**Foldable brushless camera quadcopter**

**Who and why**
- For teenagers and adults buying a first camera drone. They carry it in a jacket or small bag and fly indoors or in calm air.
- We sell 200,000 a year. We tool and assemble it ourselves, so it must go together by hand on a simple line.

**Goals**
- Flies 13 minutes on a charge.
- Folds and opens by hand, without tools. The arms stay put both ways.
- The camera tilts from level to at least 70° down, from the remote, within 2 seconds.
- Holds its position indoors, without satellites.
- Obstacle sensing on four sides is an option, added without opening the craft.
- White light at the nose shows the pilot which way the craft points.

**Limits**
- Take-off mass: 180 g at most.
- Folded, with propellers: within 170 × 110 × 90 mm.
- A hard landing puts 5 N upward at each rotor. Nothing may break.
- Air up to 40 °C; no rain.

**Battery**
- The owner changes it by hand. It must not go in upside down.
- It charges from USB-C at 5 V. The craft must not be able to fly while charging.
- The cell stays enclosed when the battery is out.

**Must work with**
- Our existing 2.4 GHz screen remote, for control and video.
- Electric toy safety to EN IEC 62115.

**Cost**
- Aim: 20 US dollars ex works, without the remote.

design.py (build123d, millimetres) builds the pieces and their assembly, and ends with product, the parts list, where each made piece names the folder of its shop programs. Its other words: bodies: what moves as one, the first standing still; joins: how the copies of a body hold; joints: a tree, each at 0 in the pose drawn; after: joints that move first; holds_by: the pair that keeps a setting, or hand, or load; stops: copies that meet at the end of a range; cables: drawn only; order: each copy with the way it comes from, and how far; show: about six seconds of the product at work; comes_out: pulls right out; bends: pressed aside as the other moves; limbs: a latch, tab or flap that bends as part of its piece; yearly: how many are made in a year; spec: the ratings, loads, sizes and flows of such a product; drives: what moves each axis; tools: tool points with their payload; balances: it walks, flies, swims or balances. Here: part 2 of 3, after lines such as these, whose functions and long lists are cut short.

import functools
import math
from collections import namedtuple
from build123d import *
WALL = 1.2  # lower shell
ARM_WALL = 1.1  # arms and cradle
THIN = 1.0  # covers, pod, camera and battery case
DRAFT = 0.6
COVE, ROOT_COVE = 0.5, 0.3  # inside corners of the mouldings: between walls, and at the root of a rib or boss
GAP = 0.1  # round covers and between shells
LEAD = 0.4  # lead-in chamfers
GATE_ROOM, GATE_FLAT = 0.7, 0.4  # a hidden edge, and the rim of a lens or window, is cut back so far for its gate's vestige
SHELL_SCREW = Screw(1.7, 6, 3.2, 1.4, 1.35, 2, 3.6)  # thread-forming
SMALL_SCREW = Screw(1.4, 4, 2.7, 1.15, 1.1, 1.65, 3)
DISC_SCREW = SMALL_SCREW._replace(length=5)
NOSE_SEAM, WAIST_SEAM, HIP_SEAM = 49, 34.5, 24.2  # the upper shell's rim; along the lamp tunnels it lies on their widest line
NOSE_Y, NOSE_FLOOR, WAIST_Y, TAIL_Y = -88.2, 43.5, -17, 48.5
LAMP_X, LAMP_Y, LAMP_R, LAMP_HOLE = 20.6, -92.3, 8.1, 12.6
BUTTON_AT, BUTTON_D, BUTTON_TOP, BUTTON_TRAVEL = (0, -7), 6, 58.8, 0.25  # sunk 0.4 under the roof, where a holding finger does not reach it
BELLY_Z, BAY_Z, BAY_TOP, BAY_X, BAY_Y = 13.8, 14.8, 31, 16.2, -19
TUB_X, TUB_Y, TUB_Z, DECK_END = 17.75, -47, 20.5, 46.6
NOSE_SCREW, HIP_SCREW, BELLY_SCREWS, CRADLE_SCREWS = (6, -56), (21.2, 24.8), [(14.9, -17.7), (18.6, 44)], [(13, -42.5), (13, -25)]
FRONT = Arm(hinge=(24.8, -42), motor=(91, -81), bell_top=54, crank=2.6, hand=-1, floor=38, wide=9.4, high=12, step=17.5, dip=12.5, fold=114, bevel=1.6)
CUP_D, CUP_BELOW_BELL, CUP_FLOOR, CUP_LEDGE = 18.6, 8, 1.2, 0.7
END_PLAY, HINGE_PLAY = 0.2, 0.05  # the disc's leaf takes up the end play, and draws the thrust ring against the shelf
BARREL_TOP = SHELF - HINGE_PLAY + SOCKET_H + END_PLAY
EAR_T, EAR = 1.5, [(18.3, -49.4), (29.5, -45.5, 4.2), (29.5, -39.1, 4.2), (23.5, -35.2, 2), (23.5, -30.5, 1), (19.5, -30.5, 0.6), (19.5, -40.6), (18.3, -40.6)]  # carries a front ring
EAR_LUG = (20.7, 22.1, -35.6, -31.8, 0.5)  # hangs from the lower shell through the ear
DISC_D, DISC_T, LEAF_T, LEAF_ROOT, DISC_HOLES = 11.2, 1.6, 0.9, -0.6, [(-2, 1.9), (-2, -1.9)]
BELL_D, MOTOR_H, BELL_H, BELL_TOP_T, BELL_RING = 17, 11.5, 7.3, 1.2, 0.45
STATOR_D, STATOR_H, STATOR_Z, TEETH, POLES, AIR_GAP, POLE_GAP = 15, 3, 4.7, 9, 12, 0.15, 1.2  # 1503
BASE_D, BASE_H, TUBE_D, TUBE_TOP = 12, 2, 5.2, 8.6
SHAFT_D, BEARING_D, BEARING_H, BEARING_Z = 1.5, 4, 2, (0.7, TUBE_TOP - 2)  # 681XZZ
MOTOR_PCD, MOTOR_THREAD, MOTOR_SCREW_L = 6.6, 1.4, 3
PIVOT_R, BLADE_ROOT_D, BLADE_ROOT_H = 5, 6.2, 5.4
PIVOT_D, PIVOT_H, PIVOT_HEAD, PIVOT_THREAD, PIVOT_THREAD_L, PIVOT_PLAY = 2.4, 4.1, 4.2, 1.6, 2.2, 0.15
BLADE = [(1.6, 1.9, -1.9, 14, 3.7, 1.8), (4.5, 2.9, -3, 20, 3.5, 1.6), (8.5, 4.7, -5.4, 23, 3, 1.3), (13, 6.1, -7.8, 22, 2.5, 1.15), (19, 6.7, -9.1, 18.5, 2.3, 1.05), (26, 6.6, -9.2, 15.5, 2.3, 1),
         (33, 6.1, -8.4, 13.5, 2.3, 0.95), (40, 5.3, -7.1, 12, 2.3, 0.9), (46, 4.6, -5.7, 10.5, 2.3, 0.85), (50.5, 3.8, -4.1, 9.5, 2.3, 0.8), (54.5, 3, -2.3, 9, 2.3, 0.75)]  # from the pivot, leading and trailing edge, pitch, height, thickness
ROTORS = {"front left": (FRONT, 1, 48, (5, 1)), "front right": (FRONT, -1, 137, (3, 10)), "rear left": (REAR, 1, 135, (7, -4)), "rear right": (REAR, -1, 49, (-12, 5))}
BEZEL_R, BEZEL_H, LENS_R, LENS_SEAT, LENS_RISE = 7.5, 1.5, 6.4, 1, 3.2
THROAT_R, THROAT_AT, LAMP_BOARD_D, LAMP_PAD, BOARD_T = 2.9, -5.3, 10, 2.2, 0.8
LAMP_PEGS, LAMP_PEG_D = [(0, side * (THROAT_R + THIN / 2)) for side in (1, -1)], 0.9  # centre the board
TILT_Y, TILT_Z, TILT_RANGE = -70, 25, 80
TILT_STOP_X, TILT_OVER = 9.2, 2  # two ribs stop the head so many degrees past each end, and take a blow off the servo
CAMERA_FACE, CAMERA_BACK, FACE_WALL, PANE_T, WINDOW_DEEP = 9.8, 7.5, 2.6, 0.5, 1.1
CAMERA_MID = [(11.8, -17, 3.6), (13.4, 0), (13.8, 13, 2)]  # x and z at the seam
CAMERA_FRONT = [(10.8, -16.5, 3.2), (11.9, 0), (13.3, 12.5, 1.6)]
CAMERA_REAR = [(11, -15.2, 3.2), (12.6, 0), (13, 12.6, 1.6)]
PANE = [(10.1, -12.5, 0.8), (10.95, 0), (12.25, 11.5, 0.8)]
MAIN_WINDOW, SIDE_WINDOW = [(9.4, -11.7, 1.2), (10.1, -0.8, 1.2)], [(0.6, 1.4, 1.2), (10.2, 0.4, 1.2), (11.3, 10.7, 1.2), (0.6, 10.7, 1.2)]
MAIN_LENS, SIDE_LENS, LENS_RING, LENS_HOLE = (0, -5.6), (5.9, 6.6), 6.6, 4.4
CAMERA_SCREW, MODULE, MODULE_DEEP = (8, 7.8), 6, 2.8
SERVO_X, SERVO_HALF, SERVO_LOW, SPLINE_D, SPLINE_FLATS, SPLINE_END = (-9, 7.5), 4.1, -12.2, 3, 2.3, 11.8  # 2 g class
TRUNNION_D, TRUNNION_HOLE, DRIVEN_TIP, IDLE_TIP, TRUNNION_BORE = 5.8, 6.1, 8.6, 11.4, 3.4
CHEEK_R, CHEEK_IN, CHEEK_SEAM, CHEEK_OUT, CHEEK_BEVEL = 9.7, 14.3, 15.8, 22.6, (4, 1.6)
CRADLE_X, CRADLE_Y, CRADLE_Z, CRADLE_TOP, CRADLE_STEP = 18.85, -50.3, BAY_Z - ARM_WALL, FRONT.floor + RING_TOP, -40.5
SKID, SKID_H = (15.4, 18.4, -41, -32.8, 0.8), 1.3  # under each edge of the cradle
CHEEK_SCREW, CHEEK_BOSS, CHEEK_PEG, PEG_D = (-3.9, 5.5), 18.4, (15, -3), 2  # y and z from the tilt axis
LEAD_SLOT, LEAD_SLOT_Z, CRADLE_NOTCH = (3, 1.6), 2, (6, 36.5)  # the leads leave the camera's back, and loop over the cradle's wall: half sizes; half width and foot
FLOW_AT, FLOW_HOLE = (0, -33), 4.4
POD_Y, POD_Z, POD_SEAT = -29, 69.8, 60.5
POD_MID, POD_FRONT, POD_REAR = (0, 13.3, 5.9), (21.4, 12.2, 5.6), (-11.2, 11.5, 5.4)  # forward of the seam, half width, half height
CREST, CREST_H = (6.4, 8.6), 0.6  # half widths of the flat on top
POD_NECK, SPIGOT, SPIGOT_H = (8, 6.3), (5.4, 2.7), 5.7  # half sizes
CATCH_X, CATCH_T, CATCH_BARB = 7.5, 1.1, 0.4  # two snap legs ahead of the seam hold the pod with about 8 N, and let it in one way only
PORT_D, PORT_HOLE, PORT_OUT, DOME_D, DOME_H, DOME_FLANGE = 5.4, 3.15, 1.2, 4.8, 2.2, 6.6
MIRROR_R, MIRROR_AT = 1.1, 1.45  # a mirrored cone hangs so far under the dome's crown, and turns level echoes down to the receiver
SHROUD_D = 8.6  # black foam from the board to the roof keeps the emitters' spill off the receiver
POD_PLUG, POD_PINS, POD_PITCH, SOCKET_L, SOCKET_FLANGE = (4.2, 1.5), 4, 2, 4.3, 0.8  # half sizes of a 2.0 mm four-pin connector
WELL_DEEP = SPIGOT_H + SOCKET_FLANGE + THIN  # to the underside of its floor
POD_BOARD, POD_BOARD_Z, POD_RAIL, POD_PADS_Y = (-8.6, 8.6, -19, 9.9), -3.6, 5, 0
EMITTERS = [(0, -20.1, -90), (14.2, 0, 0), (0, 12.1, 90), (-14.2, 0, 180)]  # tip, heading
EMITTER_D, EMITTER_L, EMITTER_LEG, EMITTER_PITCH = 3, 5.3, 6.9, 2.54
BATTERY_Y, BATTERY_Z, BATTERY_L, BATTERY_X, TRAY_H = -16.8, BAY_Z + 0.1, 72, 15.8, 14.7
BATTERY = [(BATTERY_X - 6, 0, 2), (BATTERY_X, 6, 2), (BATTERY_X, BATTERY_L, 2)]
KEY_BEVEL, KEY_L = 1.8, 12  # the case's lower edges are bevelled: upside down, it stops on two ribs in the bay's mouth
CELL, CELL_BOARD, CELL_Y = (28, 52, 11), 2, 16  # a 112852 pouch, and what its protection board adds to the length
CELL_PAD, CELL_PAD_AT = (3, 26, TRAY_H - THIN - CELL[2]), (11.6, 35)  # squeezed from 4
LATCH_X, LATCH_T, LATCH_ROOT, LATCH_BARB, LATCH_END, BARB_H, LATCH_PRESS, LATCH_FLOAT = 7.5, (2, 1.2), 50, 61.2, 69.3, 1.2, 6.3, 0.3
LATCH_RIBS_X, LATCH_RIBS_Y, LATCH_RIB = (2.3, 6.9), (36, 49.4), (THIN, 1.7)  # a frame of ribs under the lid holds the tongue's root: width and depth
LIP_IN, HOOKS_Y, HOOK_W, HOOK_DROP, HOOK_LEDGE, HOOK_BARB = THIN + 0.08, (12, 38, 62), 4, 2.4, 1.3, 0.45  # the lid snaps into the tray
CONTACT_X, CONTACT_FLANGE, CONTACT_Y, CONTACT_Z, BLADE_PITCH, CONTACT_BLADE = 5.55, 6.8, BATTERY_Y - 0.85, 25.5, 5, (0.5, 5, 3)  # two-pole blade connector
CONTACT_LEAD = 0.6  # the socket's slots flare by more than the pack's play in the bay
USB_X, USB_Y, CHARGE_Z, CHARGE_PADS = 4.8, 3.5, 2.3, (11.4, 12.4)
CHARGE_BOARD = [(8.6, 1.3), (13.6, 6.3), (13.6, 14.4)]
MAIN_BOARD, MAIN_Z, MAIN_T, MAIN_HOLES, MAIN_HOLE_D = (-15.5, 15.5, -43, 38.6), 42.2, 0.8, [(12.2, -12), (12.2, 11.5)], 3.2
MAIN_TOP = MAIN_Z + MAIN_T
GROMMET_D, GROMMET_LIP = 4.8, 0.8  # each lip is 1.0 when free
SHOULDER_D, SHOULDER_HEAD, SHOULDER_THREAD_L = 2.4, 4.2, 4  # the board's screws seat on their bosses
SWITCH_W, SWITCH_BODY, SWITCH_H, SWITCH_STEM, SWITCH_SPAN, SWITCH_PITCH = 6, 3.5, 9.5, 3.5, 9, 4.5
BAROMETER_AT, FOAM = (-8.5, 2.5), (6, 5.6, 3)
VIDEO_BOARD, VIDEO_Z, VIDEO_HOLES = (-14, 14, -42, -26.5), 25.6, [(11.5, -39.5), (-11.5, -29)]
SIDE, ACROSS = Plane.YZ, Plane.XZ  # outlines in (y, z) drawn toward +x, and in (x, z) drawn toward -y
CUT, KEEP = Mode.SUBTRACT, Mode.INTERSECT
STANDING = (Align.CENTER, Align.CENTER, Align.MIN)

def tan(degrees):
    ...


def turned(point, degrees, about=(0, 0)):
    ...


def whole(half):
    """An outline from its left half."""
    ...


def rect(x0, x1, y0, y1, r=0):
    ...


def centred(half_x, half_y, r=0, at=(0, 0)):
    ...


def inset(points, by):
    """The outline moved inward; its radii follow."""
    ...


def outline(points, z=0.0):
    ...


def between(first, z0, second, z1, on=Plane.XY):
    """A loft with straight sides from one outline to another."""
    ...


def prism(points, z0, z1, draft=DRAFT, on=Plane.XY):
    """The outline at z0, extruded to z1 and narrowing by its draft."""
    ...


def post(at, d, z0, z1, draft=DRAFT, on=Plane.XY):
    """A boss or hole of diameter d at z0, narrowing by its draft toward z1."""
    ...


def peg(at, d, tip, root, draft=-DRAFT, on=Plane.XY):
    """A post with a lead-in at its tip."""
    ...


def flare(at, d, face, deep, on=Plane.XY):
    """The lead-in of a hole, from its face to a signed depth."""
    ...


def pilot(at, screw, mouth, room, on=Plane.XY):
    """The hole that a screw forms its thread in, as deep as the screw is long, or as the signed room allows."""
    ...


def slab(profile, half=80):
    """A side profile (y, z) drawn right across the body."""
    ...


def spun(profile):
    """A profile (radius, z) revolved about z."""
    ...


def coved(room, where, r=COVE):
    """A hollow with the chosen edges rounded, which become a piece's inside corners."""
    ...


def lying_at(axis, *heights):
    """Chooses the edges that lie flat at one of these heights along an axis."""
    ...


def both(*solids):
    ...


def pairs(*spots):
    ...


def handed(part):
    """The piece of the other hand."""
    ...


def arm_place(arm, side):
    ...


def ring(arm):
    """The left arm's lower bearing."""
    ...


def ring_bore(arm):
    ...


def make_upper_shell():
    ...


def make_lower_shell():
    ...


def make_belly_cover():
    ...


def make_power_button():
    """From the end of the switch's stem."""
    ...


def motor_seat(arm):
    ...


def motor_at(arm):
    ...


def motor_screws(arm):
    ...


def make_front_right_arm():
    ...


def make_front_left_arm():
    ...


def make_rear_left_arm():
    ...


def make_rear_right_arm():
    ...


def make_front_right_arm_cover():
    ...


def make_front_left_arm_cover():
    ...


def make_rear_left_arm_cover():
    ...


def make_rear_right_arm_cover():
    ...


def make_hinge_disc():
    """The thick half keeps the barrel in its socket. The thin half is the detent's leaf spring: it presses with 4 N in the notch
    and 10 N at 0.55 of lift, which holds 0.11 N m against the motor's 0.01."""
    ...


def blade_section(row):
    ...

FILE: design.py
@functools.cache
def make_anticlockwise_propeller_blade():
    r, waist = BLADE_ROOT_D / 2, BLADE[0][4] - 1
    with BuildPart() as blade:
        add(Solid.make_loft([blade_section(row) for row in BLADE]))
        add(spun([(0, 0), (r - 0.04, 0), (r, waist), (r - 0.04, BLADE_ROOT_H, 0.3), (0, BLADE_ROOT_H)]).rotate(Axis.Z, 180))
        add([post((0, 0), PIVOT_D + 0.15, 0, PIVOT_H, 0), post((0, 0), PIVOT_HEAD + 0.25, PIVOT_H - PIVOT_PLAY, BLADE_ROOT_H, 0)], mode=CUT)
    return blade.part


def make_clockwise_propeller_blade():
    return handed(make_anticlockwise_propeller_blade())


# Headlights

def make_lamp_bezel():
    """Ring, groove for the shells' end wall, and the reflector behind it."""
    neck, back = LAMP_HOLE / 2 - 0.08, -WALL - 0.3
    with BuildPart() as bezel:
        add(spun([(LENS_R + GAP, BEZEL_H), (BEZEL_R, BEZEL_H, 0.6), (BEZEL_R, 0.03), (neck, 0), (neck, back), (neck + 0.55, back - 0.02), (neck + 0.55, back - THIN), (neck - 0.8, back - THIN - 0.05),
                  (THROAT_R + THIN, THROAT_AT), (THROAT_R, THROAT_AT), (neck - 1.4, back), (neck - 1, LENS_SEAT), (LENS_R + GAP, LENS_SEAT)]))
        add([post(at, LAMP_PEG_D, THROAT_AT, THROAT_AT - BOARD_T - 0.2, 6) for at in LAMP_PEGS])
    return bezel.part


def dome(r, rise, wall):
    """Half the section of a spherical cap that stands on z = 0."""
    ball = (r * r + rise * rise) / (2 * rise)
    with BuildSketch(ACROSS) as section:
        with Locations((0, rise - ball)):
            Circle(ball)
            if wall:
                Circle(ball - wall, mode=CUT)
        Rectangle(r, rise, align=Align.MIN, mode=KEEP)
    return section.sketch


def make_lamp_lens():
    rim = 0.5
    with BuildPart() as lens:
        revolve(dome(LENS_R, LENS_RISE - rim, 0).moved(Location((0, 0, rim))), Axis.Z)
        Cylinder(LENS_R, rim, align=STANDING)
        revolve(dome(LENS_R - 1.5, LENS_RISE - 1.2, 0), Axis.Z, mode=CUT)
        split(bisect_by=ACROSS.offset(LENS_R - GATE_FLAT), keep=Keep.BOTTOM)
    return lens.part


def make_lamp_board():
    with BuildPart() as board:
        Cylinder(LAMP_BOARD_D / 2, BOARD_T, align=STANDING)
        with Locations(*LAMP_PEGS):
            Cylinder(LAMP_PEG_D / 2 + GAP, BOARD_T, align=STANDING, mode=CUT)
    return board.part


# Camera

def trunnion_holes():
    return post((0, 0), TRUNNION_HOLE, -30, 30, 0, SIDE)


def camera_shell(end, reach, wall):
    """One half of the head, open at the seam."""
    mid, far, depth = whole(CAMERA_MID), whole(end), reach - math.copysign(wall, reach)
    there = [tuple(a + (b - a) * depth / reach for a, b in zip(p, q)) for p, q in zip(mid, far)]
    with BuildPart() as half:
        add(between(mid, 0, far, reach, ACROSS))
        fillet(half.faces().sort_by(Axis.Y)[0 if reach > 0 else -1].edges(), 0.5)
        add([coved(between(inset(mid, THIN), 0, inset(there, THIN), depth, ACROSS), lying_at(Axis.Y, -depth)), trunnion_holes()], mode=CUT)
    return half.part


def make_camera_front():
    inside, ledge = CAMERA_FACE - FACE_WALL, CAMERA_FACE - PANE_T
    floor = ledge - WINDOW_DEEP
    with BuildPart() as front:
        add(camera_shell(CAMERA_FRONT, CAMERA_FACE, FACE_WALL))
        add(prism(inset(whole(PANE), -GAP), CAMERA_FACE, ledge, 0, ACROSS), mode=CUT)
        add([prism(whole(MAIN_WINDOW), ledge, floor, 35, ACROSS), *both(prism(SIDE_WINDOW, ledge, floor, 35, ACROSS))], mode=CUT)
        add([post(at, LENS_RING, floor, floor + 0.8, 20, ACROSS) for at in (MAIN_LENS, *pairs(SIDE_LENS))])
        add(post(MAIN_LENS, LENS_HOLE, inside, ledge, 0, ACROSS), mode=CUT)
        for at in pairs(SIDE_LENS):  # two dummy lenses
            add(post(at, LENS_HOLE + 0.4, floor + 0.8, floor + 0.1, 40, ACROSS), mode=CUT)
            add(post(at, LENS_HOLE / 2, floor, floor + 0.5, 40, ACROSS))
        add([post(at, SHELL_SCREW.boss, -THIN, inside + 0.2, -DRAFT, ACROSS) for at in pairs(CAMERA_SCREW)])
        add([pilot(at, SHELL_SCREW, -THIN, inside, ACROSS) for at in pairs(CAMERA_SCREW)], mode=CUT)
        add(both(prism(rect(MODULE / 2 + GAP, MODULE / 2 + GAP + WALL, SERVO_LOW + 1, SERVO_HALF - 1), SERVO_HALF + 0.03, inside + 0.2, -DRAFT, ACROSS)))  # hold module and servo
    return front.part


def lead_slot():
    return prism(centred(*LEAD_SLOT, 0.8, (0, LEAD_SLOT_Z)), -SERVO_HALF, -CAMERA_BACK, 0, ACROSS)


def make_camera_back():
    inside = WALL - CAMERA_BACK
    with BuildPart() as back:
        add(camera_shell(CAMERA_REAR, -CAMERA_BACK, WALL))
        add(both(prism(rect(3.1, 3.1 + WALL, SERVO_LOW - 2.8, SERVO_HALF + 1.2), -0.3, inside - 0.2, -DRAFT, ACROSS)))  # the servo's saddles
        add([post(at, SHELL_SCREW.boss + 0.1 + 2 * THIN, 0, inside - 0.2, -DRAFT, ACROSS) for at in pairs(CAMERA_SCREW)])
        fillet(back.edges().filter_by(lying_at(Axis.Y, -inside)).filter_by(lambda e: e.geom_type == GeomType.CIRCLE or abs(abs(e.center().X) - 3.1 - WALL / 2) < WALL), ROOT_COVE)
        add([prism(rect(SERVO_X[0], SERVO_X[1], SERVO_LOW - 0.08, SERVO_HALF + 0.08), -SERVO_HALF, 0, -DRAFT, ACROSS), lead_slot()], mode=CUT)
        for at in pairs(CAMERA_SCREW):
            add([post(at, SHELL_SCREW.boss + 0.15, 0, -THIN, 0, ACROSS), post(at, SHELL_SCREW.clear, 0, inside, 0, ACROSS), post(at, SHELL_SCREW.head + 0.3, -2 * THIN, -CAMERA_BACK, -DRAFT, ACROSS)], mode=CUT)
    return back.part


def make_camera_pane():
    with BuildPart() as pane:
        add(prism(whole(PANE), 0, PANE_T, 0))
    return pane.part


def cheek_plan(back):
    return [(-CHEEK_R, -CHEEK_R, CHEEK_R - 0.3), (1.5, -CHEEK_R, 8), (back, -7), (back, CHEEK_R), (-CHEEK_R, CHEEK_R, CHEEK_R - 0.3)]


TILT_PLANE = Plane((0, TILT_Y, TILT_Z), x_dir=(0, 1, 0), z_dir=(1, 0, 0))
CRADLE_RIM = [(-130, CRADLE_TOP), (CRADLE_STEP, CRADLE_TOP), (CRADLE_STEP + 1, TUB_Z - GAP), (20, TUB_Z - GAP)]  # y, z
CRADLE = [(CHEEK_IN - 0.5, CRADLE_Y), (CRADLE_X, CRADLE_Y + 0.15, 0.6), (CRADLE_X, BAY_Y - 1.8, 1.5)]
CRADLE_ROOM = [(x, y, r and COVE + 0.4) for x, y, r in inset(whole(CRADLE), ARM_WALL)]


def beyond_plate():
    """All that lies outside the left cheek plate's inner face."""
    return prism([(CHEEK_IN + 0.27, TILT_Z - 11), (60, TILT_Z - 13.5), (60, CRADLE_TOP), (CHEEK_IN, CRADLE_TOP)], -CRADLE_Y - 0.7, 95, 0, ACROSS)


def cradle_notch():
    half, foot = CRADLE_NOTCH
    return prism(whole([(half, foot, 1), (half + 0.4, CRADLE_TOP + 1)]), -CRADLE_Y + 0.5, -CRADLE_Y - 2, 0, ACROSS)


def ear_holes():
    return [*ring_bore(FRONT), prism(inset(rect(*EAR_LUG), -HINGE_PLAY), CRADLE_TOP - EAR_T, CRADLE_TOP, -3)]


def tilt_stop():
    """The camera's back meets its front edge at one end of the range, and its lower edge at the other."""
    front = TILT_Y + CAMERA_BACK + CAMERA_REAR[-1][1] * tan(TILT_OVER)
    swept = [turned(p, TILT_RANGE + TILT_OVER, (TILT_Y, TILT_Z)) for p in rect(-CAMERA_BACK, CAMERA_BACK, -30, 0)]
    return prism(rect(TILT_STOP_X, TILT_STOP_X + ARM_WALL + GAP, front, CRADLE_Y + 0.7), CRADLE_TOP, TILT_Z) - slab(swept)


def make_camera_cradle():
    with BuildPart() as plate:
        add(prism(cheek_plan(CRADLE_Y - TILT_Y + 1), CHEEK_IN - 1, CHEEK_SEAM, 0, TILT_PLANE))
        add(beyond_plate(), mode=KEEP)
        add(post(CHEEK_SCREW, SMALL_SCREW.boss, CHEEK_BOSS, CHEEK_SEAM, -1, TILT_PLANE))
        add([post(at, d, CHEEK_IN - 1, CHEEK_OUT, 0, TILT_PLANE) for at, d in (((0, 0), TRUNNION_HOLE), (CHEEK_SCREW, SMALL_SCREW.pilot), (CHEEK_PEG, PEG_D + 0.15))], mode=CUT)
    with BuildPart() as cradle:
        add(prism(whole(CRADLE), CRADLE_TOP, CRADLE_Z))
        add(slab([*CRADLE_RIM, (20, 0), (-130, 0)]), mode=KEEP)
        add(both(plate.part, tilt_stop(), prism(EAR, CRADLE_TOP, CRADLE_TOP - EAR_T, 0), ring(FRONT), prism(rect(*SKID), CRADLE_Z, CRADLE_Z - SKID_H, 25)))
        add([coved(prism(CRADLE_ROOM, CRADLE_TOP, BAY_Z), lying_at(Axis.Z, BAY_Z)), cradle_notch(), *both(*ear_holes())], mode=CUT)
        add(prism(centred(MODULE / 2 + GAP + WALL, MODULE / 2 + GAP + WALL, 0.6, FLOW_AT), BAY_Z, BAY_Z + 2, 0))  # the flow camera's pocket
        add([prism(centred(MODULE / 2 + GAP, MODULE / 2 + GAP, at=FLOW_AT), BAY_Z, BAY_Z + 2, 0), post(FLOW_AT, FLOW_HOLE, CRADLE_Z, BAY_Z, 0)], mode=CUT)
        with BuildSketch(Plane.XY.offset(CRADLE_Z)):
            with Locations(*pairs(*CRADLE_SCREWS)):
                Circle(SHELL_SCREW.clear / 2)
            with Locations(*pairs((8, FLOW_AT[1] - 2))), GridLocations(3, 0, 2, 1):
                SlotOverall(20, 1.6, rotation=90)  # air inlets
        extrude(amount=ARM_WALL, mode=CUT)
    return cradle.part


def cheek_piece(driven):
    """The left cheek, with the keyed trunnion or the idle one."""
    back, (wide, high), inside = CRADLE_Y - TILT_Y - GAP, CHEEK_BEVEL, CHEEK_OUT - THIN
    plan, flat, knee = cheek_plan(back), inset(cheek_plan(back + wide - 0.4), wide), CHEEK_OUT - high
    lean = (knee - CHEEK_SEAM) * tan(2)
    with BuildPart() as cheek:
        add([prism(plan, CHEEK_SEAM, knee, 2, SIDE), between(inset(plan, lean), knee, flat, CHEEK_OUT, SIDE)])
        with BuildPart(mode=CUT) as room:
            add([between(inset(plan, THIN), CHEEK_SEAM, inset(plan, THIN + lean), knee - 0.7, SIDE),
                 between(inset(plan, THIN + lean), knee - 0.7, inset(cheek_plan(back + wide - THIN - 0.2), wide + 0.2), inside, SIDE)])
            fillet(room.edges().filter_by(lambda e: e.center().X > CHEEK_SEAM + GAP and (e.center().Y > back - 2 * THIN or lying_at(Axis.X, knee - 0.7)(e))), COVE)
        tip = DRIVEN_TIP if driven else IDLE_TIP
        with BuildPart():
            add([*peg((0, 0), TRUNNION_D, tip, CHEEK_OUT, on=SIDE), *peg(CHEEK_PEG, PEG_D, CHEEK_IN + 0.3, CHEEK_OUT, on=SIDE), post(CHEEK_SCREW, SMALL_SCREW.head + 0.3 + 2 * THIN, CHEEK_BOSS, CHEEK_OUT, -DRAFT, SIDE)])
            add([prism(inset(plan, lean + 0.3), 0, knee - 0.4, 0, SIDE), between(inset(plan, lean + 0.3), knee - 0.4, inset(flat, 0.1), CHEEK_OUT - 0.4, SIDE)], mode=KEEP)
        fillet(cheek.edges().filter_by(lying_at(Axis.X, inside)).filter_by(lambda e: e.is_closed), ROOT_COVE)
        add([post(CHEEK_SCREW, SMALL_SCREW.head + 0.3, CHEEK_BOSS + THIN, CHEEK_OUT + 1, -DRAFT, SIDE), post(CHEEK_SCREW, SMALL_SCREW.clear, CHEEK_BOSS, inside, 0, SIDE)], mode=CUT)
        if driven:
            add(post((0, 0), SPLINE_D + 0.12, tip, inside, DRAFT, SIDE) & prism(centred(SPLINE_D, SPLINE_FLATS / 2 + 0.05), tip, inside, DRAFT, SIDE), mode=CUT)
            add(flare((0, 0), SPLINE_FLATS, tip, 2 * LEAD, SIDE), mode=CUT)
        else:
            add(post((0, 0), TRUNNION_BORE, tip, inside, DRAFT, SIDE), mode=CUT)
    return cheek.part


def make_left_cheek():
    return cheek_piece(True)


def make_right_cheek():
    with BuildPart() as cheek:
        add(cheek_piece(False).mirror(Plane.YZ))
    return cheek.part


# Sensor pod

def stadium(half_w, half_h):
    return centred(half_w, half_h, half_h - 0.3)


def pod_room(end, wall):
    reach, half_w, half_h = end
    inside = reach - math.copysign(wall, reach)
    return coved(between(inset(stadium(*POD_MID[1:]), THIN), 0, inset(stadium(half_w, half_h), THIN), inside, ACROSS), lying_at(Axis.Y, -inside))


def pod_notches(way):
    """In the seam: for the side emitters, the dome and the plug."""
    slot = rect(-POD_PLUG[0] - 0.12, POD_PLUG[0] + 0.12, -30, POD_BOARD_Z - 2)
    return [post((0, 0), PORT_HOLE, -30, 30, 0, SIDE), post((0, 0), DOME_D + 0.1, 0, 30, 0), prism(slot, 0, way * (POD_PLUG[1] + 0.05), 3, ACROSS)]

def pod_half(end, wall):
    reach, half_w, half_h = end
    way, seat = math.copysign(1, reach), POD_SEAT - POD_Z
    inside, board_top = reach - way * wall, POD_BOARD_Z + BOARD_T
    crest = lambda top, rise, foot: whole([(foot, top - 0.9), (CREST[0], top + rise)])
    with BuildPart() as half:
        add(between(stadium(*POD_MID[1:]), 0, stadium(half_w, half_h), reach, ACROSS))
        fillet(half.faces().sort_by(Axis.Y)[0 if way > 0 else -1].edges(), 0.4)
        add(between(crest(POD_MID[2], CREST_H, CREST[1] + 1.5), 0, crest(half_h, 0.15, CREST[1]), reach - way * 0.5, ACROSS))
        add(prism(rect(-POD_NECK[0], POD_NECK[0], seat, 0.5 - POD_MID[2], 0.5), 0, way * POD_NECK[1], DRAFT, ACROSS))
        add(prism(rect(GAP - SPIGOT[0], SPIGOT[0] - GAP, seat - SPIGOT_H + GATE_ROOM, seat + 0.5), 0, way * (SPIGOT[1] - GAP), 0, ACROSS))
        add(both(post((0, 0), PORT_D, POD_MID[1] - THIN, POD_MID[1] + PORT_OUT, 0, SIDE)))
        add(pod_room(end, wall), mode=CUT)
        add(prism(rect(WALL - POD_NECK[0], POD_NECK[0] - WALL, seat + WALL, 0), 0, way * (POD_NECK[1] - WALL), DRAFT, ACROSS), mode=CUT)
        add(both(prism(rect(POD_RAIL - 0.5, POD_RAIL + 0.5, 0.5 - half_h, POD_BOARD_Z - 0.1), inside - way * 3, inside + way * 0.2, -DRAFT, ACROSS),
                 prism(rect(POD_RAIL - 0.5, POD_RAIL + 0.5, board_top + 0.1, board_top + 1.1), inside - way * 1.3, inside + way * 0.2, -DRAFT, ACROSS)))  # the board's slots
        add([*pod_notches(way), prism(centred(20, 20), 0, -way * 10, 0, ACROSS)], mode=CUT)
    return half.part


def make_pod_front():
    reach, seat, face = POD_FRONT[0], POD_SEAT - POD_Z, CATCH_X - GAP
    edge, crest = seat - WELL_DEEP, CATCH_X + CATCH_BARB
    leg = [(face - CATCH_T, seat + 0.5), (face, seat + 0.5), (face, edge + 0.05), (crest, edge - 0.4), (crest, edge - 0.7), (face - 0.15, edge - 2), (face - CATCH_T, edge - 2)]
    with BuildPart() as front:
        add(pod_half(POD_FRONT, 2 * THIN))
        add(both(prism(leg, 0, SPIGOT[1] - GAP, 0, ACROSS)))
        add([prism(inset(stadium(*POD_FRONT[1:]), THIN), reach, reach - THIN, 0, ACROSS), post((0, 0), PORT_HOLE, reach - 3, reach, 0, ACROSS)], mode=CUT)
    return front.part


def make_pod_back():
    reach = POD_REAR[0]
    with BuildPart() as back:
        add(pod_half(POD_REAR, THIN))
        add(post((0, 0), PORT_D, reach + 0.2, reach - PORT_OUT, 0, ACROSS))
        add(post((0, 0), PORT_HOLE, reach + 2, reach - 2, 0, ACROSS), mode=CUT)
    return back.part


def make_pod_window():
    plan = inset(stadium(*POD_FRONT[1:]), THIN + GAP)
    with BuildPart() as window:
        add(prism(plan, 0, WALL + 0.2, 0))
        add(prism(centred(POD_FRONT[1] - THIN - GAP - GATE_FLAT, POD_FRONT[2]), 0, WALL + 0.2, 0), mode=KEEP)
        add(prism(inset(plan, 0.8), WALL + 0.2, WALL, 30), mode=CUT)
        Cylinder(PORT_D / 2, WALL + THIN, align=STANDING)
        fillet(window.edges().group_by(Axis.Z)[-1], 0.3)
        Cylinder(PORT_D / 2 - WALL, THIN - 0.1, align=STANDING, mode=CUT)
    return window.part


def make_receiver_dome():
    r, high = DOME_D / 2, THIN + CREST_H + DOME_H
    mirror = [(0, high - MIRROR_AT - MIRROR_R + GAP), (GAP, high - MIRROR_AT - MIRROR_R + GAP), (MIRROR_R, high - MIRROR_AT), (r - THIN - 0.04, high - MIRROR_AT)]
    with BuildPart() as cap:
        add(spun([(r - THIN, -THIN - 0.15), (DOME_FLANGE / 2, -THIN - 0.15), (DOME_FLANGE / 2, -0.15), (r, -0.15), (r - 0.03, high, DOME_H), (0, high), *mirror]))
        split(bisect_by=SIDE.offset(DOME_FLANGE / 2 - GATE_FLAT), keep=Keep.BOTTOM)
    return cap.part


def make_pod_board():
    with BuildPart() as board:
        add(prism(rect(*POD_BOARD, 1), 0, BOARD_T, 0))
    return board.part


# Battery

def tray_notch():
    """For the USB-C mouth with the contact socket over it. The bay hides the mouth: the pack is charged out of the craft."""
    step = CONTACT_Z - BATTERY_Z - 4
    return prism(whole([(USB_X, CHARGE_Z + BOARD_T - 0.2), (USB_X + 0.25, step), (CONTACT_X + 0.05, step), (CONTACT_X + 0.6, TRAY_H + 1)]), 30, -1.25, 0, ACROSS)


def tray_body(depth):
    foot = BATTERY_X - TRAY_H * tan(DRAFT) - KEY_BEVEL - depth * math.sqrt(2)
    with BuildPart() as body:
        add(prism(inset(whole(BATTERY), depth), TRAY_H, depth))
        add(prism(whole([(foot - 1, -1), (foot + 20, 20)]), 1, -BATTERY_L - 1, 0, ACROSS), mode=KEEP)
        fillet(body.edges().filter_by(lambda e: e.bounding_box().max.Z < TRAY_H / 2), COVE + THIN - depth)
    return body.part


def hook_windows():
    return [prism(rect(y - HOOK_W / 2 - 0.3, y + HOOK_W / 2 + 0.3, TRAY_H - HOOK_DROP - 0.2, TRAY_H - HOOK_LEDGE + 0.15), BATTERY_X - THIN - 0.1, BATTERY_X, 0, SIDE) for y in HOOKS_Y]


def make_battery_tray():
    """Closed all round the cell."""
    with BuildPart() as tray:
        add(tray_body(0))
        add(tray_body(THIN), mode=CUT)
        add([prism(rect(-10, 10, CELL_Y - 1.3, CELL_Y - 0.3), THIN, THIN + 3), *both(prism(rect(7, 8, 3, 13), THIN, CHARGE_Z, 0))])  # one rib keeps the cell off the board, which lies on the other two
        fillet(tray.edges().filter_by(lying_at(Axis.Z, THIN)).filter_by(lambda e: abs(e.center().X) < 10.5 and 2.5 < e.center().Y < CELL_Y), ROOT_COVE)
        add([tray_notch(), *both(*hook_windows())], mode=CUT)
    return tray.part


def make_battery_lid():
    plan, lip = whole(BATTERY), BATTERY_X - LIP_IN
    hook = [(lip - THIN, 0), (lip, 0), (lip, -HOOK_LEDGE), (lip + HOOK_BARB, -HOOK_LEDGE), (lip + HOOK_BARB, -HOOK_LEDGE - 0.4), (lip - 0.1, -HOOK_DROP), (lip - THIN, -HOOK_DROP)]
    with BuildPart() as lid:
        add(prism(plan, 0, THIN, 0))
        with BuildPart():  # the lip that sets it on the tray
            add(prism(inset(plan, LIP_IN), 0, -THIN, 0))
            add([prism(inset(plan, LIP_IN + THIN), 0, -THIN, 0), prism(rect(-CONTACT_FLANGE - 0.7, CONTACT_FLANGE + 0.7, -1, CELL_Y), 0, -THIN, 0),
                 prism(rect(-LATCH_X - 1.5, LATCH_X + 1.5, LATCH_ROOT, BATTERY_L + 1), 0, -THIN, 0)], mode=CUT)
        for y in HOOKS_Y:  # the edge is open over each barb, so that the mould needs no slide
            add(both(prism(hook, HOOK_W / 2 - y, -HOOK_W / 2 - y, 0, ACROSS)))
            add(both(prism(rect(lip, BATTERY_X + 1, y - HOOK_W / 2 - 0.4, y + HOOK_W / 2 + 0.4), 0, THIN, 0)), mode=CUT)
        add([*both(prism(rect(LATCH_X, LATCH_X + 1, LATCH_ROOT, LATCH_END + 1, 0.4), 0, THIN, 0)), prism(rect(-LATCH_X - 0.5, LATCH_X + 0.5, LATCH_END, LATCH_END + 1), 0, THIN, 0)], mode=CUT)
        tongue = [(LATCH_ROOT - 6, THIN), (LATCH_ROOT - 6, 0), (LATCH_ROOT - 1, THIN - LATCH_T[0]), (LATCH_ROOT + 1, THIN - LATCH_T[0]), (LATCH_END, THIN - LATCH_T[1]), (LATCH_END, THIN)]
        add(prism(tongue, -LATCH_X, LATCH_X, 0, SIDE))
        half, deep = LATCH_RIB[0] / 2, LATCH_RIB[1]
        add([*both(*(prism(rect(x - half, x + half, *LATCH_RIBS_Y), 0, -deep, 0) for x in LATCH_RIBS_X)), *(prism(centred(reach, half, at=(0, y)), 0, -deep, 0) for y, reach in zip(LATCH_RIBS_Y, (CELL_PAD_AT[0] - 2, lip - 0.5)))])
        add(prism([(LATCH_BARB - 3, THIN), (LATCH_BARB, THIN), (LATCH_BARB, THIN + BARB_H), (LATCH_BARB - 0.6, THIN + BARB_H)], -LATCH_X, LATCH_X, 0, SIDE))
        add(prism(rect(-LATCH_X, LATCH_X, LATCH_END - 1.5, LATCH_END), THIN, THIN + 2.2, 5))  # for the thumb
    return lid.part


def make_charge_board():
    with BuildPart() as board:
        add(prism(whole(CHARGE_BOARD), 0, BOARD_T, 0))
    return board.part


def make_main_board():
    with BuildPart() as board:
        with BuildSketch():
            add(Face(outline(rect(*MAIN_BOARD, 2))))
            with Locations(*pairs(*MAIN_HOLES)):
                Circle(MAIN_HOLE_D / 2, mode=CUT)
        extrude(amount=MAIN_T)
    return board.part


# Bought parts

def cross_recess(top, wide):
    return [prism(centred(a, b), top + 0.01, top - 0.3 * wide, 8) for a, b in ((0.3 * wide, 0.08 * wide), (0.08 * wide, 0.3 * wide))]


def make_tapping_screw(screw):
    with BuildPart() as part:
        add(spun([(0, -screw.length), (0.15, -screw.length), (screw.d / 2, 0.8 * screw.d - screw.length), (screw.d / 2, 0), (screw.head / 2, 0), (screw.head / 2, screw.head_h, 0.55 * screw.head_h), (0, screw.head_h)]))
        add(cross_recess(screw.head_h, screw.head), mode=CUT)
    return part.part


def make_motor_screw():
    with BuildPart() as part:
        add(spun([(0, -MOTOR_SCREW_L), (MOTOR_THREAD / 2, -MOTOR_SCREW_L), (MOTOR_THREAD / 2, 0), (1.25, 0), (1.25, 0.8, 0.3), (0, 0.8)]))
        add(cross_recess(0.8, 2.5), mode=CUT)
    return part.part


def make_blade_screw():
    top = BLADE_ROOT_H - GAP
    with BuildPart() as part:
        add(spun([(0, -PIVOT_THREAD_L), (PIVOT_THREAD / 2, -PIVOT_THREAD_L), (PIVOT_THREAD / 2, 0), (PIVOT_D / 2, 0), (PIVOT_D / 2, PIVOT_H), (PIVOT_HEAD / 2, PIVOT_H), (PIVOT_HEAD / 2, top, 0.4), (0, top)]))
        add(cross_recess(top, PIVOT_HEAD), mode=CUT)
    return part.part


def make_board_screw():
    r, neck = SHELL_SCREW.d / 2, MAIN_T + 2 * GROMMET_LIP
    with BuildPart() as part:
        add(spun([(0, -SHOULDER_THREAD_L), (r - 0.3, -SHOULDER_THREAD_L), (r, 0.5 - SHOULDER_THREAD_L), (r, 0), (SHOULDER_D / 2, 0), (SHOULDER_D / 2, neck),
                  (SHOULDER_HEAD / 2, neck), (SHOULDER_HEAD / 2, neck + 0.8, 0.4), (0, neck + 0.8)]))
        add(cross_recess(neck + 0.8, SHELL_SCREW.head), mode=CUT)
    return part.part


def make_motor_base():
    with BuildPart() as base:
        Cylinder(BASE_D / 2, BASE_H, align=STANDING)
        Cylinder(TUBE_D / 2, TUBE_TOP, align=STANDING)
        add([post((0, 0), BEARING_D - 0.8, 0, TUBE_TOP, 0), post((0, 0), BEARING_D, 0, BEARING_Z[0] + BEARING_H, 0), post((0, 0), BEARING_D, BEARING_Z[1], TUBE_TOP, 0)], mode=CUT)
        with PolarLocations(MOTOR_PCD / 2, 3):
            Cylinder(MOTOR_THREAD / 2, BASE_H + 0.6, align=STANDING, mode=CUT)
    return base.part


def make_motor_bearing():
    bore, outer = SHAFT_D / 2 + 0.02, BEARING_D / 2
    with BuildPart() as bearing:
        add(spun(rect(bore, outer, 0, BEARING_H)))
        add([spun(rect(bore + 0.35, outer - 0.35, z, z + 0.15)) for z in (0, BEARING_H - 0.15)], mode=CUT)  # its shields lie back
    return bearing.part


@functools.cache
def make_motor_stator():
    with BuildPart() as stator:
        with BuildSketch(Plane.XY.offset(STATOR_Z)):
            Circle(STATOR_D / 2)
            Circle(STATOR_D / 2 - 0.55, mode=CUT)
            with PolarLocations(STATOR_D / 2, TEETH, 180 / TEETH):
                Rectangle(2, 1.1, mode=CUT)
            Circle(TUBE_D / 2 + 0.9)
            with PolarLocations((TUBE_D + STATOR_D) / 4, TEETH):
                Rectangle((STATOR_D - TUBE_D) / 2 - 0.6, 1.2)
            Circle(TUBE_D / 2, mode=CUT)
        extrude(amount=STATOR_H)
    return stator.part


def make_motor_windings():
    middle = STATOR_Z + STATOR_H / 2
    with BuildPart() as coils:
        for k in range(TEETH):
            tooth = Plane((0, 0, middle), x_dir=turned((0, 1, 0), 360 * k / TEETH), z_dir=turned((1, 0, 0), 360 * k / TEETH))
            add(between(centred(1.15, STATOR_H / 2 + 0.7, 0.9), 3.7, centred(1.9, STATOR_H / 2 + 1.1, 1.3), 6.6, tooth))
            add(prism(centred(0.6, STATOR_H / 2), 3, 7, 0, tooth), mode=CUT)
        add(spun(rect(3.9, 5.9, STATOR_Z - 1.5, STATOR_Z - 0.4)))  # the wires from coil to coil
    return coils.part


def sector(r0, r1, start, end, corner):
    steps = [start + (end - start) * k / 2 for k in range(3)]
    return [turned((r0, 0, corner), start + 6), turned((r1, 0, corner), steps[0]), turned((r1 * 1.04, 0, 5), steps[1]), turned((r1, 0, corner), steps[2]), turned((r0, 0, corner), end - 6)]


def make_motor_bell():
    r, under = BELL_D / 2, MOTOR_H - BELL_TOP_T
    with BuildPart() as bell:
        add(spun([(r - BELL_RING, MOTOR_H - BELL_H), (r, MOTOR_H - BELL_H), (r, MOTOR_H, 0.4), (SHAFT_D / 2, MOTOR_H), (SHAFT_D / 2, TUBE_TOP + 0.1), (1.1, TUBE_TOP + 0.1), (2, under), (r - BELL_RING, under)]))
        for turn in (0, 180):
            add([prism(sector(2.9, r - 1.3, turn + 36, turn + 98, 0.5), under, MOTOR_H, 0), prism(sector(3.9, r - 1.3, turn + 126, turn + 158, 0.4), under, MOTOR_H, 0)], mode=CUT)
            add([post(turned((far, 0), turn + 112), d, under, MOTOR_H, 0) for far, d in ((4.4, 1.1), (6.6, 0.9))], mode=CUT)  # balancing holes
            add(post(turned((PIVOT_R, 0), turn), 3.2, under, MOTOR_H - PIVOT_THREAD_L - 0.2, 0))
            add(post(turned((PIVOT_R, 0), turn), PIVOT_THREAD, MOTOR_H, TUBE_TOP, 0), mode=CUT)
    return bell.part


def make_motor_magnets():
    outer = BELL_D / 2 - BELL_RING
    with BuildPart() as ring:
        add(spun(rect(STATOR_D / 2 + AIR_GAP, outer, STATOR_Z - 0.2, STATOR_Z + STATOR_H + 0.2)))
        with PolarLocations(outer - 0.65, POLES):
            Box(1, POLE_GAP, 2 * MOTOR_H, mode=CUT)
    return ring.part


def make_motor_shaft():
    r, clip = SHAFT_D / 2, BEARING_Z[0] - 0.05
    with BuildPart() as shaft:
        add(spun([(0, 0.1), (r, 0.1), (r, clip - 0.3), (1.3, clip - 0.3), (1.3, clip), (r, clip), (r, MOTOR_H), (0, MOTOR_H)]))  # with its clip
    return shaft.part


def make_servo_case():
    with BuildPart() as case:
        add(prism(rect(-SERVO_HALF, SERVO_HALF, SERVO_LOW, SERVO_HALF, 0.6), *SERVO_X, 0, SIDE))
        add([post((0, 0), 7, SERVO_X[1], DRIVEN_TIP - 0.3, 0, SIDE), post((0, -4.6), 4, SERVO_X[1], DRIVEN_TIP - 0.3, 0, SIDE)])
        add(post((0, 0), SPLINE_D + 0.1, SERVO_X[1] - 3, DRIVEN_TIP, 0, SIDE), mode=CUT)
    return case.part


def make_servo_output():
    with BuildPart() as shaft:
        add(post((0, 0), SPLINE_D, SERVO_X[1] - 2.95, SPLINE_END, 0, SIDE))
        add([prism(centred(SPLINE_D, 1, at=(0, side * (SPLINE_FLATS / 2 + 1))), DRIVEN_TIP - 0.2, SPLINE_END, 0, SIDE) for side in (1, -1)], mode=CUT)
    return shaft.part


def make_camera_module():
    """Its lens looks along +z from the face that seats."""
    with BuildPart() as module:
        add([prism(centred(MODULE / 2, MODULE / 2, 0.3), 0, -MODULE_DEEP, 0), post((0, 0), LENS_HOLE - 0.2, 0, 1, 0)])
        add(post((0, 0), 3, 1, 0.6, 45), mode=CUT)
        revolve(dome(1.1, 0.4, 0).moved(Location((0, 0, 0.6))), Axis.Z)
    return module.part


def make_video_module():
    x0, x1, y0, y1 = VIDEO_BOARD
    with BuildPart() as module:
        add(prism(rect(*VIDEO_BOARD, 1), 0, BOARD_T, 0))
        add([prism(rect(-7, 4, y0 + 5, y1 - 1), BOARD_T, 2.4, 0), prism(rect(-8, 8, y0 + 0.5, y0 + 3.5), BOARD_T, 2, 0), prism(rect(x0 + 0.8, x0 + 5, y0 + 3, y0 + 9), BOARD_T, 3.6, 0)])  # shield, ribbon sockets, supply socket
        add([post(at, SMALL_SCREW.clear, 0, BOARD_T, 0) for at in VIDEO_HOLES], mode=CUT)
    return module.part


def led_body():
    """A 3 mm lamp that looks along +x, with its tip at the origin."""
    r = EMITTER_D / 2
    return spun([(0, -EMITTER_L), (r + 0.4, -EMITTER_L), (r + 0.4, 1 - EMITTER_L), (r, 1 - EMITTER_L), (r, 0, r - 0.05), (0, 0)]).moved(Location(SIDE))


def make_emitter():
    foot = POD_BOARD_Z + BOARD_T
    leg = [(0.2 - EMITTER_L, 0.25), (-EMITTER_LEG - 0.25, 0.25, 0.7), (-EMITTER_LEG - 0.25, foot), (0.25 - EMITTER_LEG, foot), (0.25 - EMITTER_LEG, -0.25, 0.2), (0.2 - EMITTER_L, -0.25)]
    with BuildPart() as lamp:
        add([led_body(), *(prism(leg, y - 0.25, y + 0.25, 0, ACROSS) for y in (EMITTER_PITCH / 2, -EMITTER_PITCH / 2))])
    return lamp.part


def make_nose_lamp():
    with BuildPart() as lamp:
        add([led_body(), *(prism(centred(0.25, 0.25, at=(y, 0)), 0.2 - EMITTER_L, -EMITTER_L - 3, 0, SIDE) for y in (EMITTER_PITCH / 2, -EMITTER_PITCH / 2))])
    return lamp.part


def pin_row():
    return [((k - (POD_PINS - 1) / 2) * POD_PITCH, 0) for k in range(POD_PINS)]


def make_pod_plug():
    """From the pod's seat."""
    with BuildPart() as plug:
        add([prism(centred(*POD_PLUG), GAP - SPIGOT_H, WALL + 0.05, 0), prism(centred(POD_PLUG[0] + 0.8, POD_PLUG[1] + 0.6), WALL + 0.05, WALL + THIN, 0)])
        add([prism(centred(0.25, 0.25, at=at), -SPIGOT_H - 2.6, end, draft) for at in pin_row() for end, draft in ((0, 0), (-SPIGOT_H - 3, 25))])
    return plug.part


def make_pod_socket():
    with BuildPart() as socket:
        add([prism(centred(*POD_PLUG), -SPIGOT_H - SOCKET_L, -SPIGOT_H, 0), prism(centred(POD_PLUG[0] + 0.8, POD_PLUG[1] + 0.8), -SPIGOT_H - SOCKET_FLANGE, -SPIGOT_H, 0)])
        for at in pin_row():
            add([prism(centred(0.24, 0.24, at=at), -SPIGOT_H - 3.4, 0, 0), prism(centred(0.24 + LEAD, 0.24 + LEAD, at=at), -SPIGOT_H, -SPIGOT_H - LEAD, 45)], mode=CUT)
    return socket.part


def contact_blades(y0, y1, more=0, draft=0):
    return [prism(centred(CONTACT_BLADE[0] / 2 + more, CONTACT_BLADE[2] / 2 + more, at=(x, 0)), -y0, -y1, draft, ACROSS) for x in (BLADE_PITCH / 2, -BLADE_PITCH / 2)]


def make_battery_plug():
    """From the middle of the face that the battery meets."""
    with BuildPart() as plug:
        add([prism(rect(-CONTACT_FLANGE, CONTACT_FLANGE, y, y + 1.1), -3, 3, 0) for y in (-1.1, -4.05)])
        add([prism(rect(-CONTACT_X, CONTACT_X, -4, -1), -3, 3, 0), *contact_blades(-6, CONTACT_BLADE[1] - 0.5), *contact_blades(CONTACT_BLADE[1] - 0.5, CONTACT_BLADE[1], draft=20)])
    return plug.part


def make_battery_socket():
    """What stands proud of the pack keeps clear of a USB-C plug's 12.35 x 6.5 grip."""
    low, nose, face, high = -4, -2.3, BATTERY_Y - CONTACT_Y, BATTERY_Z + TRAY_H - CONTACT_Z
    with BuildPart() as socket:
        add([prism(rect(-CONTACT_FLANGE, CONTACT_FLANGE, y0, y1), foot, high, 0) for y0, y1, foot in ((0, face - GAP, nose), (2, 3, low))])
        add([prism(rect(-CONTACT_X, CONTACT_X, y0, 6.5), foot, high, 0) for y0, foot in ((0, nose), (face, low))])
        add(contact_blades(6, 8.5))
        add([*contact_blades(0, CONTACT_BLADE[1] + 0.5, 0.04), *contact_blades(0, 2 * CONTACT_LEAD, CONTACT_LEAD, 26)], mode=CUT)
    return socket.part


def make_cell():
    wide, long, thick = CELL
    with BuildPart() as cell:
        add(prism(rect(-wide / 2, wide / 2, 0, thick, 1.5), -4, -long - CELL_BOARD, 0, ACROSS))
        add(prism(rect(1 - wide / 2, wide / 2 - 1, 0, 4), 0, 5.5, 0))  # its sealed end, with the protection board under tape
    return cell.part


def make_cell_pad():
    with BuildPart() as pad:
        Box(*CELL_PAD, align=STANDING)
    return pad.part


def make_grommet():
    with BuildPart() as grommet:
        bore, r, waist = SHOULDER_D / 2 - GAP, GROMMET_D / 2, MAIN_HOLE_D / 2
        add(spun([(bore, -GROMMET_LIP), (r, -GROMMET_LIP, 0.2), (r, 0), (waist, 0), (waist, MAIN_T), (r, MAIN_T), (r, MAIN_T + GROMMET_LIP, 0.2), (bore, MAIN_T + GROMMET_LIP)]))
    return grommet.part


def make_receiver_shroud():
    with BuildPart() as shroud:
        add(spun(rect(DOME_FLANGE / 2, SHROUD_D / 2, 0, POD_MID[2] - THIN - POD_BOARD_Z - BOARD_T)))
    return shroud.part


def make_barometer_foam():
    with BuildPart() as foam:
        Box(*FOAM, align=STANDING)
        Box(FOAM[0] - 2.4, FOAM[1] - 2.4, 1.6, align=STANDING, mode=CUT)
    return foam.part


def make_switch_body():
    side = SWITCH_W / 2
    leg = [(side - 0.3, 1), (side - 0.3, 1.3), (side + 0.7, 1.3), (side + 0.7, 0.3), (SWITCH_SPAN / 2, 0.3), (SWITCH_SPAN / 2, 0), (side + 0.4, 0), (side + 0.4, 1)]
    with BuildPart() as body:
        Box(SWITCH_W, SWITCH_W, SWITCH_BODY, align=STANDING)
        add(post((0, 0), SWITCH_STEM + 0.2, SWITCH_BODY - 0.8 - BUTTON_TRAVEL, SWITCH_BODY, 0), mode=CUT)
        add(both(*(prism(leg, y - 0.35, y + 0.35, 0, ACROSS) for y in (SWITCH_PITCH / 2, -SWITCH_PITCH / 2))))
    return body.part


def make_switch_plunger():
    with BuildPart() as plunger:
        add(post((0, 0), SWITCH_STEM, SWITCH_BODY - 0.8, SWITCH_H, 0))
    return plunger.part


# Where the pieces lie

UP = (180, 0, 0)  # a screw that is driven from below
CAMERA = Location((0, TILT_Y, TILT_Z))
POD = Location((0, POD_Y, POD_Z))
PACK = Location((0, BATTERY_Y, BATTERY_Z))
FORWARD = Location(ACROSS)  # turns z toward the nose


def hand_of(rotor):
    """1 for an arm as drawn, whose rotor turns anticlockwise; -1 for its mirror image."""
    arm, side = ROTORS[rotor][:2]
    return arm.hand * side


def in_arm(rotor, at=(0, 0), z=0, turn=(0, 0, 0)):
    return arm_place(*ROTORS[rotor][:2]) * Location((at[0], hand_of(rotor) * at[1], z), turn)


def stator_place(rotor, z=0):
    arm = ROTORS[rotor][0]
    return in_arm(rotor, motor_at(arm), motor_seat(arm) + z)


def bell_place(rotor):
    arm, side, angle, _ = ROTORS[rotor]
    return Location((side * arm.motor[0], arm.motor[1], arm.bell_top - MOTOR_H), (0, 0, angle))


def blade_place(rotor, k):
    return bell_place(rotor) * Location(turned((PIVOT_R, 0, MOTOR_H), 180 * k), (0, 0, 180 * k + ROTORS[rotor][3][k]))


def lamp_place(side, z=0, turn=(0, 0, 0)):
    return Location((side * LAMP_X, LAMP_Y, NOSE_SEAM)) * FORWARD * Location((0, 0, z), turn)


ARMS = [(name, arm) for name, (arm, *_) in ROTORS.items()]

if __name__ == "__main__":
    shell_screw, small_screw, disc_screw = make_tapping_screw(SHELL_SCREW), make_tapping_screw(SMALL_SCREW), make_tapping_screw(DISC_SCREW)
    motor_screw, blade_screw, board_screw = make_motor_screw(), make_blade_screw(), make_board_screw()
    base, bearing, stator, windings = make_motor_base(), make_motor_bearing(), make_motor_stator(), make_motor_windings()
    bell, magnets, shaft, disc = make_motor_bell(), make_motor_magnets(), make_motor_shaft(), make_hinge_disc()
    clockwise, anticlockwise = make_clockwise_propeller_blade(), make_anticlockwise_propeller_blade()
    bezel, lens, lamp_board, module, emitter, grommet = make_lamp_bezel(), make_lamp_lens(), make_lamp_board(), make_camera_module(), make_emitter(), make_grommet()
    pad = make_cell_pad()
    assembly = Compound(children=[
        Location() * make_lower_shell(),  # Lower shell-1
        Location() * make_upper_shell(),  # Upper shell-1
        Location() * make_belly_cover(),  # Belly cover-1
        *[Location((*at, z), UP) * shell_screw for spot, z in ((NOSE_SCREW, NOSE_SEAM - WALL), (HIP_SCREW, HIP_SEAM - WALL)) for at in pairs(spot)],  # Shell screw
        *[Location((*at, BELLY_Z), UP) * shell_screw for at in pairs(*BELLY_SCREWS)],  # Belly screw
        in_arm("front left") * make_front_left_arm(),  # Front left arm-1
        in_arm("front right") * make_front_right_arm(),  # Front right arm-1
        in_arm("rear left") * make_rear_left_arm(),  # Rear left arm-1
        in_arm("rear right") * make_rear_right_arm(),  # Rear right arm-1
        in_arm("front left") * make_front_left_arm_cover(),  # Front left arm cover-1
        in_arm("front right") * make_front_right_arm_cover(),  # Front right arm cover-1
        in_arm("rear left") * make_rear_left_arm_cover(),  # Rear left arm cover-1
        in_arm("rear right") * make_rear_right_arm_cover(),  # Rear right arm cover-1
        *[in_arm(name, z=BARREL_TOP) * disc for name in ROTORS],  # Hinge disc
        *[in_arm(name, at, BARREL_TOP + DISC_T) * disc_screw for name in ROTORS for at in DISC_HOLES],  # Disc screw
        *[stator_place(name) * base for name in ROTORS],  # Motor base
        *[stator_place(name, z) * bearing for name in ROTORS for z in BEARING_Z],  # Motor bearing
        *[stator_place(name) * stator for name in ROTORS],  # Motor stator
        *[stator_place(name) * windings for name in ROTORS],  # Motor windings
        *[bell_place(name) * bell for name in ROTORS],  # Motor bell
        *[bell_place(name) * magnets for name in ROTORS],  # Motor magnets
        *[bell_place(name) * shaft for name in ROTORS],  # Motor shaft
        *[in_arm(name, at, motor_seat(arm) - CUP_FLOOR, UP) * motor_screw for name, arm in ARMS for at in motor_screws(arm)],  # Motor screw
        *[blade_place(name, k) * clockwise for name in ROTORS if hand_of(name) < 0 for k in (0, 1)],  # Clockwise propeller blade
        *[blade_place(name, k) * anticlockwise for name in ROTORS if hand_of(name) > 0 for k in (0, 1)],  # Anticlockwise propeller blade
        *[blade_place(name, k) * blade_screw for name in ROTORS for k in (0, 1)],  # Pivot screw
        *[lamp_place(side) * bezel for side in (1, -1)],  # Lamp bezel
        *[lamp_place(side, LENS_SEAT) * lens for side in (1, -1)],  # Lamp lens
        *[lamp_place(side, THROAT_AT - BOARD_T) * lamp_board for side in (1, -1)],  # Lamp board
        Location((0, NOSE_Y - 0.3, NOSE_SEAM), (0, 0, -90)) * make_nose_lamp(),  # Nose lamp-1
        Location((0, 0, MAIN_Z)) * make_main_board(),  # Main board-1
        *[Location((*at, MAIN_Z)) * grommet for at in pairs(*MAIN_HOLES)],  # Board grommet
        *[Location((*at, MAIN_Z - GROMMET_LIP)) * board_screw for at in pairs(*MAIN_HOLES)],  # Board screw
        Location((*BAROMETER_AT, MAIN_TOP)) * make_barometer_foam(),  # Barometer foam-1
        Location((*BUTTON_AT, MAIN_TOP)) * make_switch_body(),  # Power switch body-1
        Location((*BUTTON_AT, MAIN_TOP)) * make_switch_plunger(),  # Power switch plunger-1
        Location((*BUTTON_AT, MAIN_TOP + SWITCH_H)) * make_power_button(),  # Power button-1
        Location((0, 0, VIDEO_Z)) * make_video_module(),  # Video module-1
        *[Location((*at, VIDEO_Z + BOARD_T)) * small_screw for at in VIDEO_HOLES],  # Video screw
        Location((0, CONTACT_Y, CONTACT_Z)) * make_battery_plug(),  # Battery plug-1
        Location() * make_camera_cradle(),  # Camera cradle-1
        *[Location((*at, CRADLE_Z), UP) * shell_screw for at in pairs(*CRADLE_SCREWS)],  # Cradle screw
        Location((*FLOW_AT, BAY_Z), UP) * module,  # Flow camera-1
        CAMERA * make_left_cheek(),  # Left cheek-1
        CAMERA * make_right_cheek(),  # Right cheek-1
        *[CAMERA * Location((side * (CHEEK_BOSS + THIN), *CHEEK_SCREW), (0, side * 90, 0)) * small_screw for side in (1, -1)],  # Cheek screw
        CAMERA * make_camera_front(),  # Camera front-1
        CAMERA * make_camera_back(),  # Camera back-1
        CAMERA * FORWARD * Location((0, 0, CAMERA_FACE - PANE_T)) * make_camera_pane(),  # Camera pane-1
        CAMERA * FORWARD * Location((*MAIN_LENS, CAMERA_FACE - FACE_WALL)) * module,  # Camera module-1
        *[CAMERA * FORWARD * Location((*at, -2 * THIN), UP) * shell_screw for at in pairs(CAMERA_SCREW)],  # Camera screw
        CAMERA * make_servo_case(),  # Tilt servo case-1
        CAMERA * make_servo_output(),  # Tilt servo output-1
        POD * make_pod_front(),  # Pod front-1
        POD * make_pod_back(),  # Pod back-1
        POD * FORWARD * Location((0, 0, POD_FRONT[0] - THIN)) * make_pod_window(),  # Pod window-1
        POD * Location((0, 0, POD_MID[2] - THIN)) * make_receiver_dome(),  # Receiver dome-1
        POD * Location((0, 0, POD_BOARD_Z)) * make_pod_board(),  # Pod board-1
        POD * Location((0, 0, POD_BOARD_Z + BOARD_T)) * make_receiver_shroud(),  # Receiver shroud-1

        *[POD * Location((x, y, 0), (0, 0, heading)) * emitter for x, y, heading in EMITTERS],  # Infrared emitter
        Location((0, POD_Y, POD_SEAT)) * make_pod_plug(),  # Pod plug-1
        Location((0, POD_Y, POD_SEAT)) * make_pod_socket(),  # Pod socket-1
        PACK * make_battery_tray(),  # Battery tray-1
        PACK * Location((0, 0, TRAY_H)) * make_battery_lid(),  # Battery lid-1
        PACK * Location((0, CELL_Y, THIN)) * make_cell(),  # Battery cell-1
        *[PACK * Location((*at, THIN + CELL[2])) * pad for at in pairs(CELL_PAD_AT)],  # Cell pad
        PACK * Location((0, 0, CHARGE_Z)) * make_charge_board(),  # Charge board-1
        Location((0, CONTACT_Y, CONTACT_Z)) * make_battery_socket(),  # Battery socket-1
    ])


# The product

def copies(piece, number, each=1):
    """The copies of a piece that belong to the arm, lamp or side of that number."""
    return [f"{piece}-{(number - 1) * each + k + 1}" for k in range(each)]


def made(name, material, finish, **more):
    return {name: {"folder": name.lower().replace(" ", "_"), "material": material, "finish": finish, **more}}


def bought(name, what, material, finish, grams, **more):
    return {name: {"bought": what, "material": material, "finish": finish, "grams": grams, **more}}


def thread(male, d, pitch, at, z0, z1):
    return {"male": male, "d": d, "pitch": pitch, "from": [*at, z0], "to": [*at, z1]}


def spot(place, *point):
    return list((place * Location(point)).position)


def cable(d, finish, *points):
    """Through (body, point), or (body, point, direction); without one it runs from the point before to the next."""
    spots = [Vector(*p[1]) for p in points]
    ways = [Vector(*p[2]) if len(p) > 2 else (spots[k] - spots[max(k - 1, 0)]).normalized() if k == len(spots) - 1 else
            (spots[k + 1] - spots[k]).normalized() + ((spots[k] - spots[k - 1]).normalized() if k else Vector()) for k, p in enumerate(points)]
    return {"d": d, "finish": finish, "through": [[p[0], list(at), list(way.normalized())] for p, at, way in zip(points, spots, ways)]}
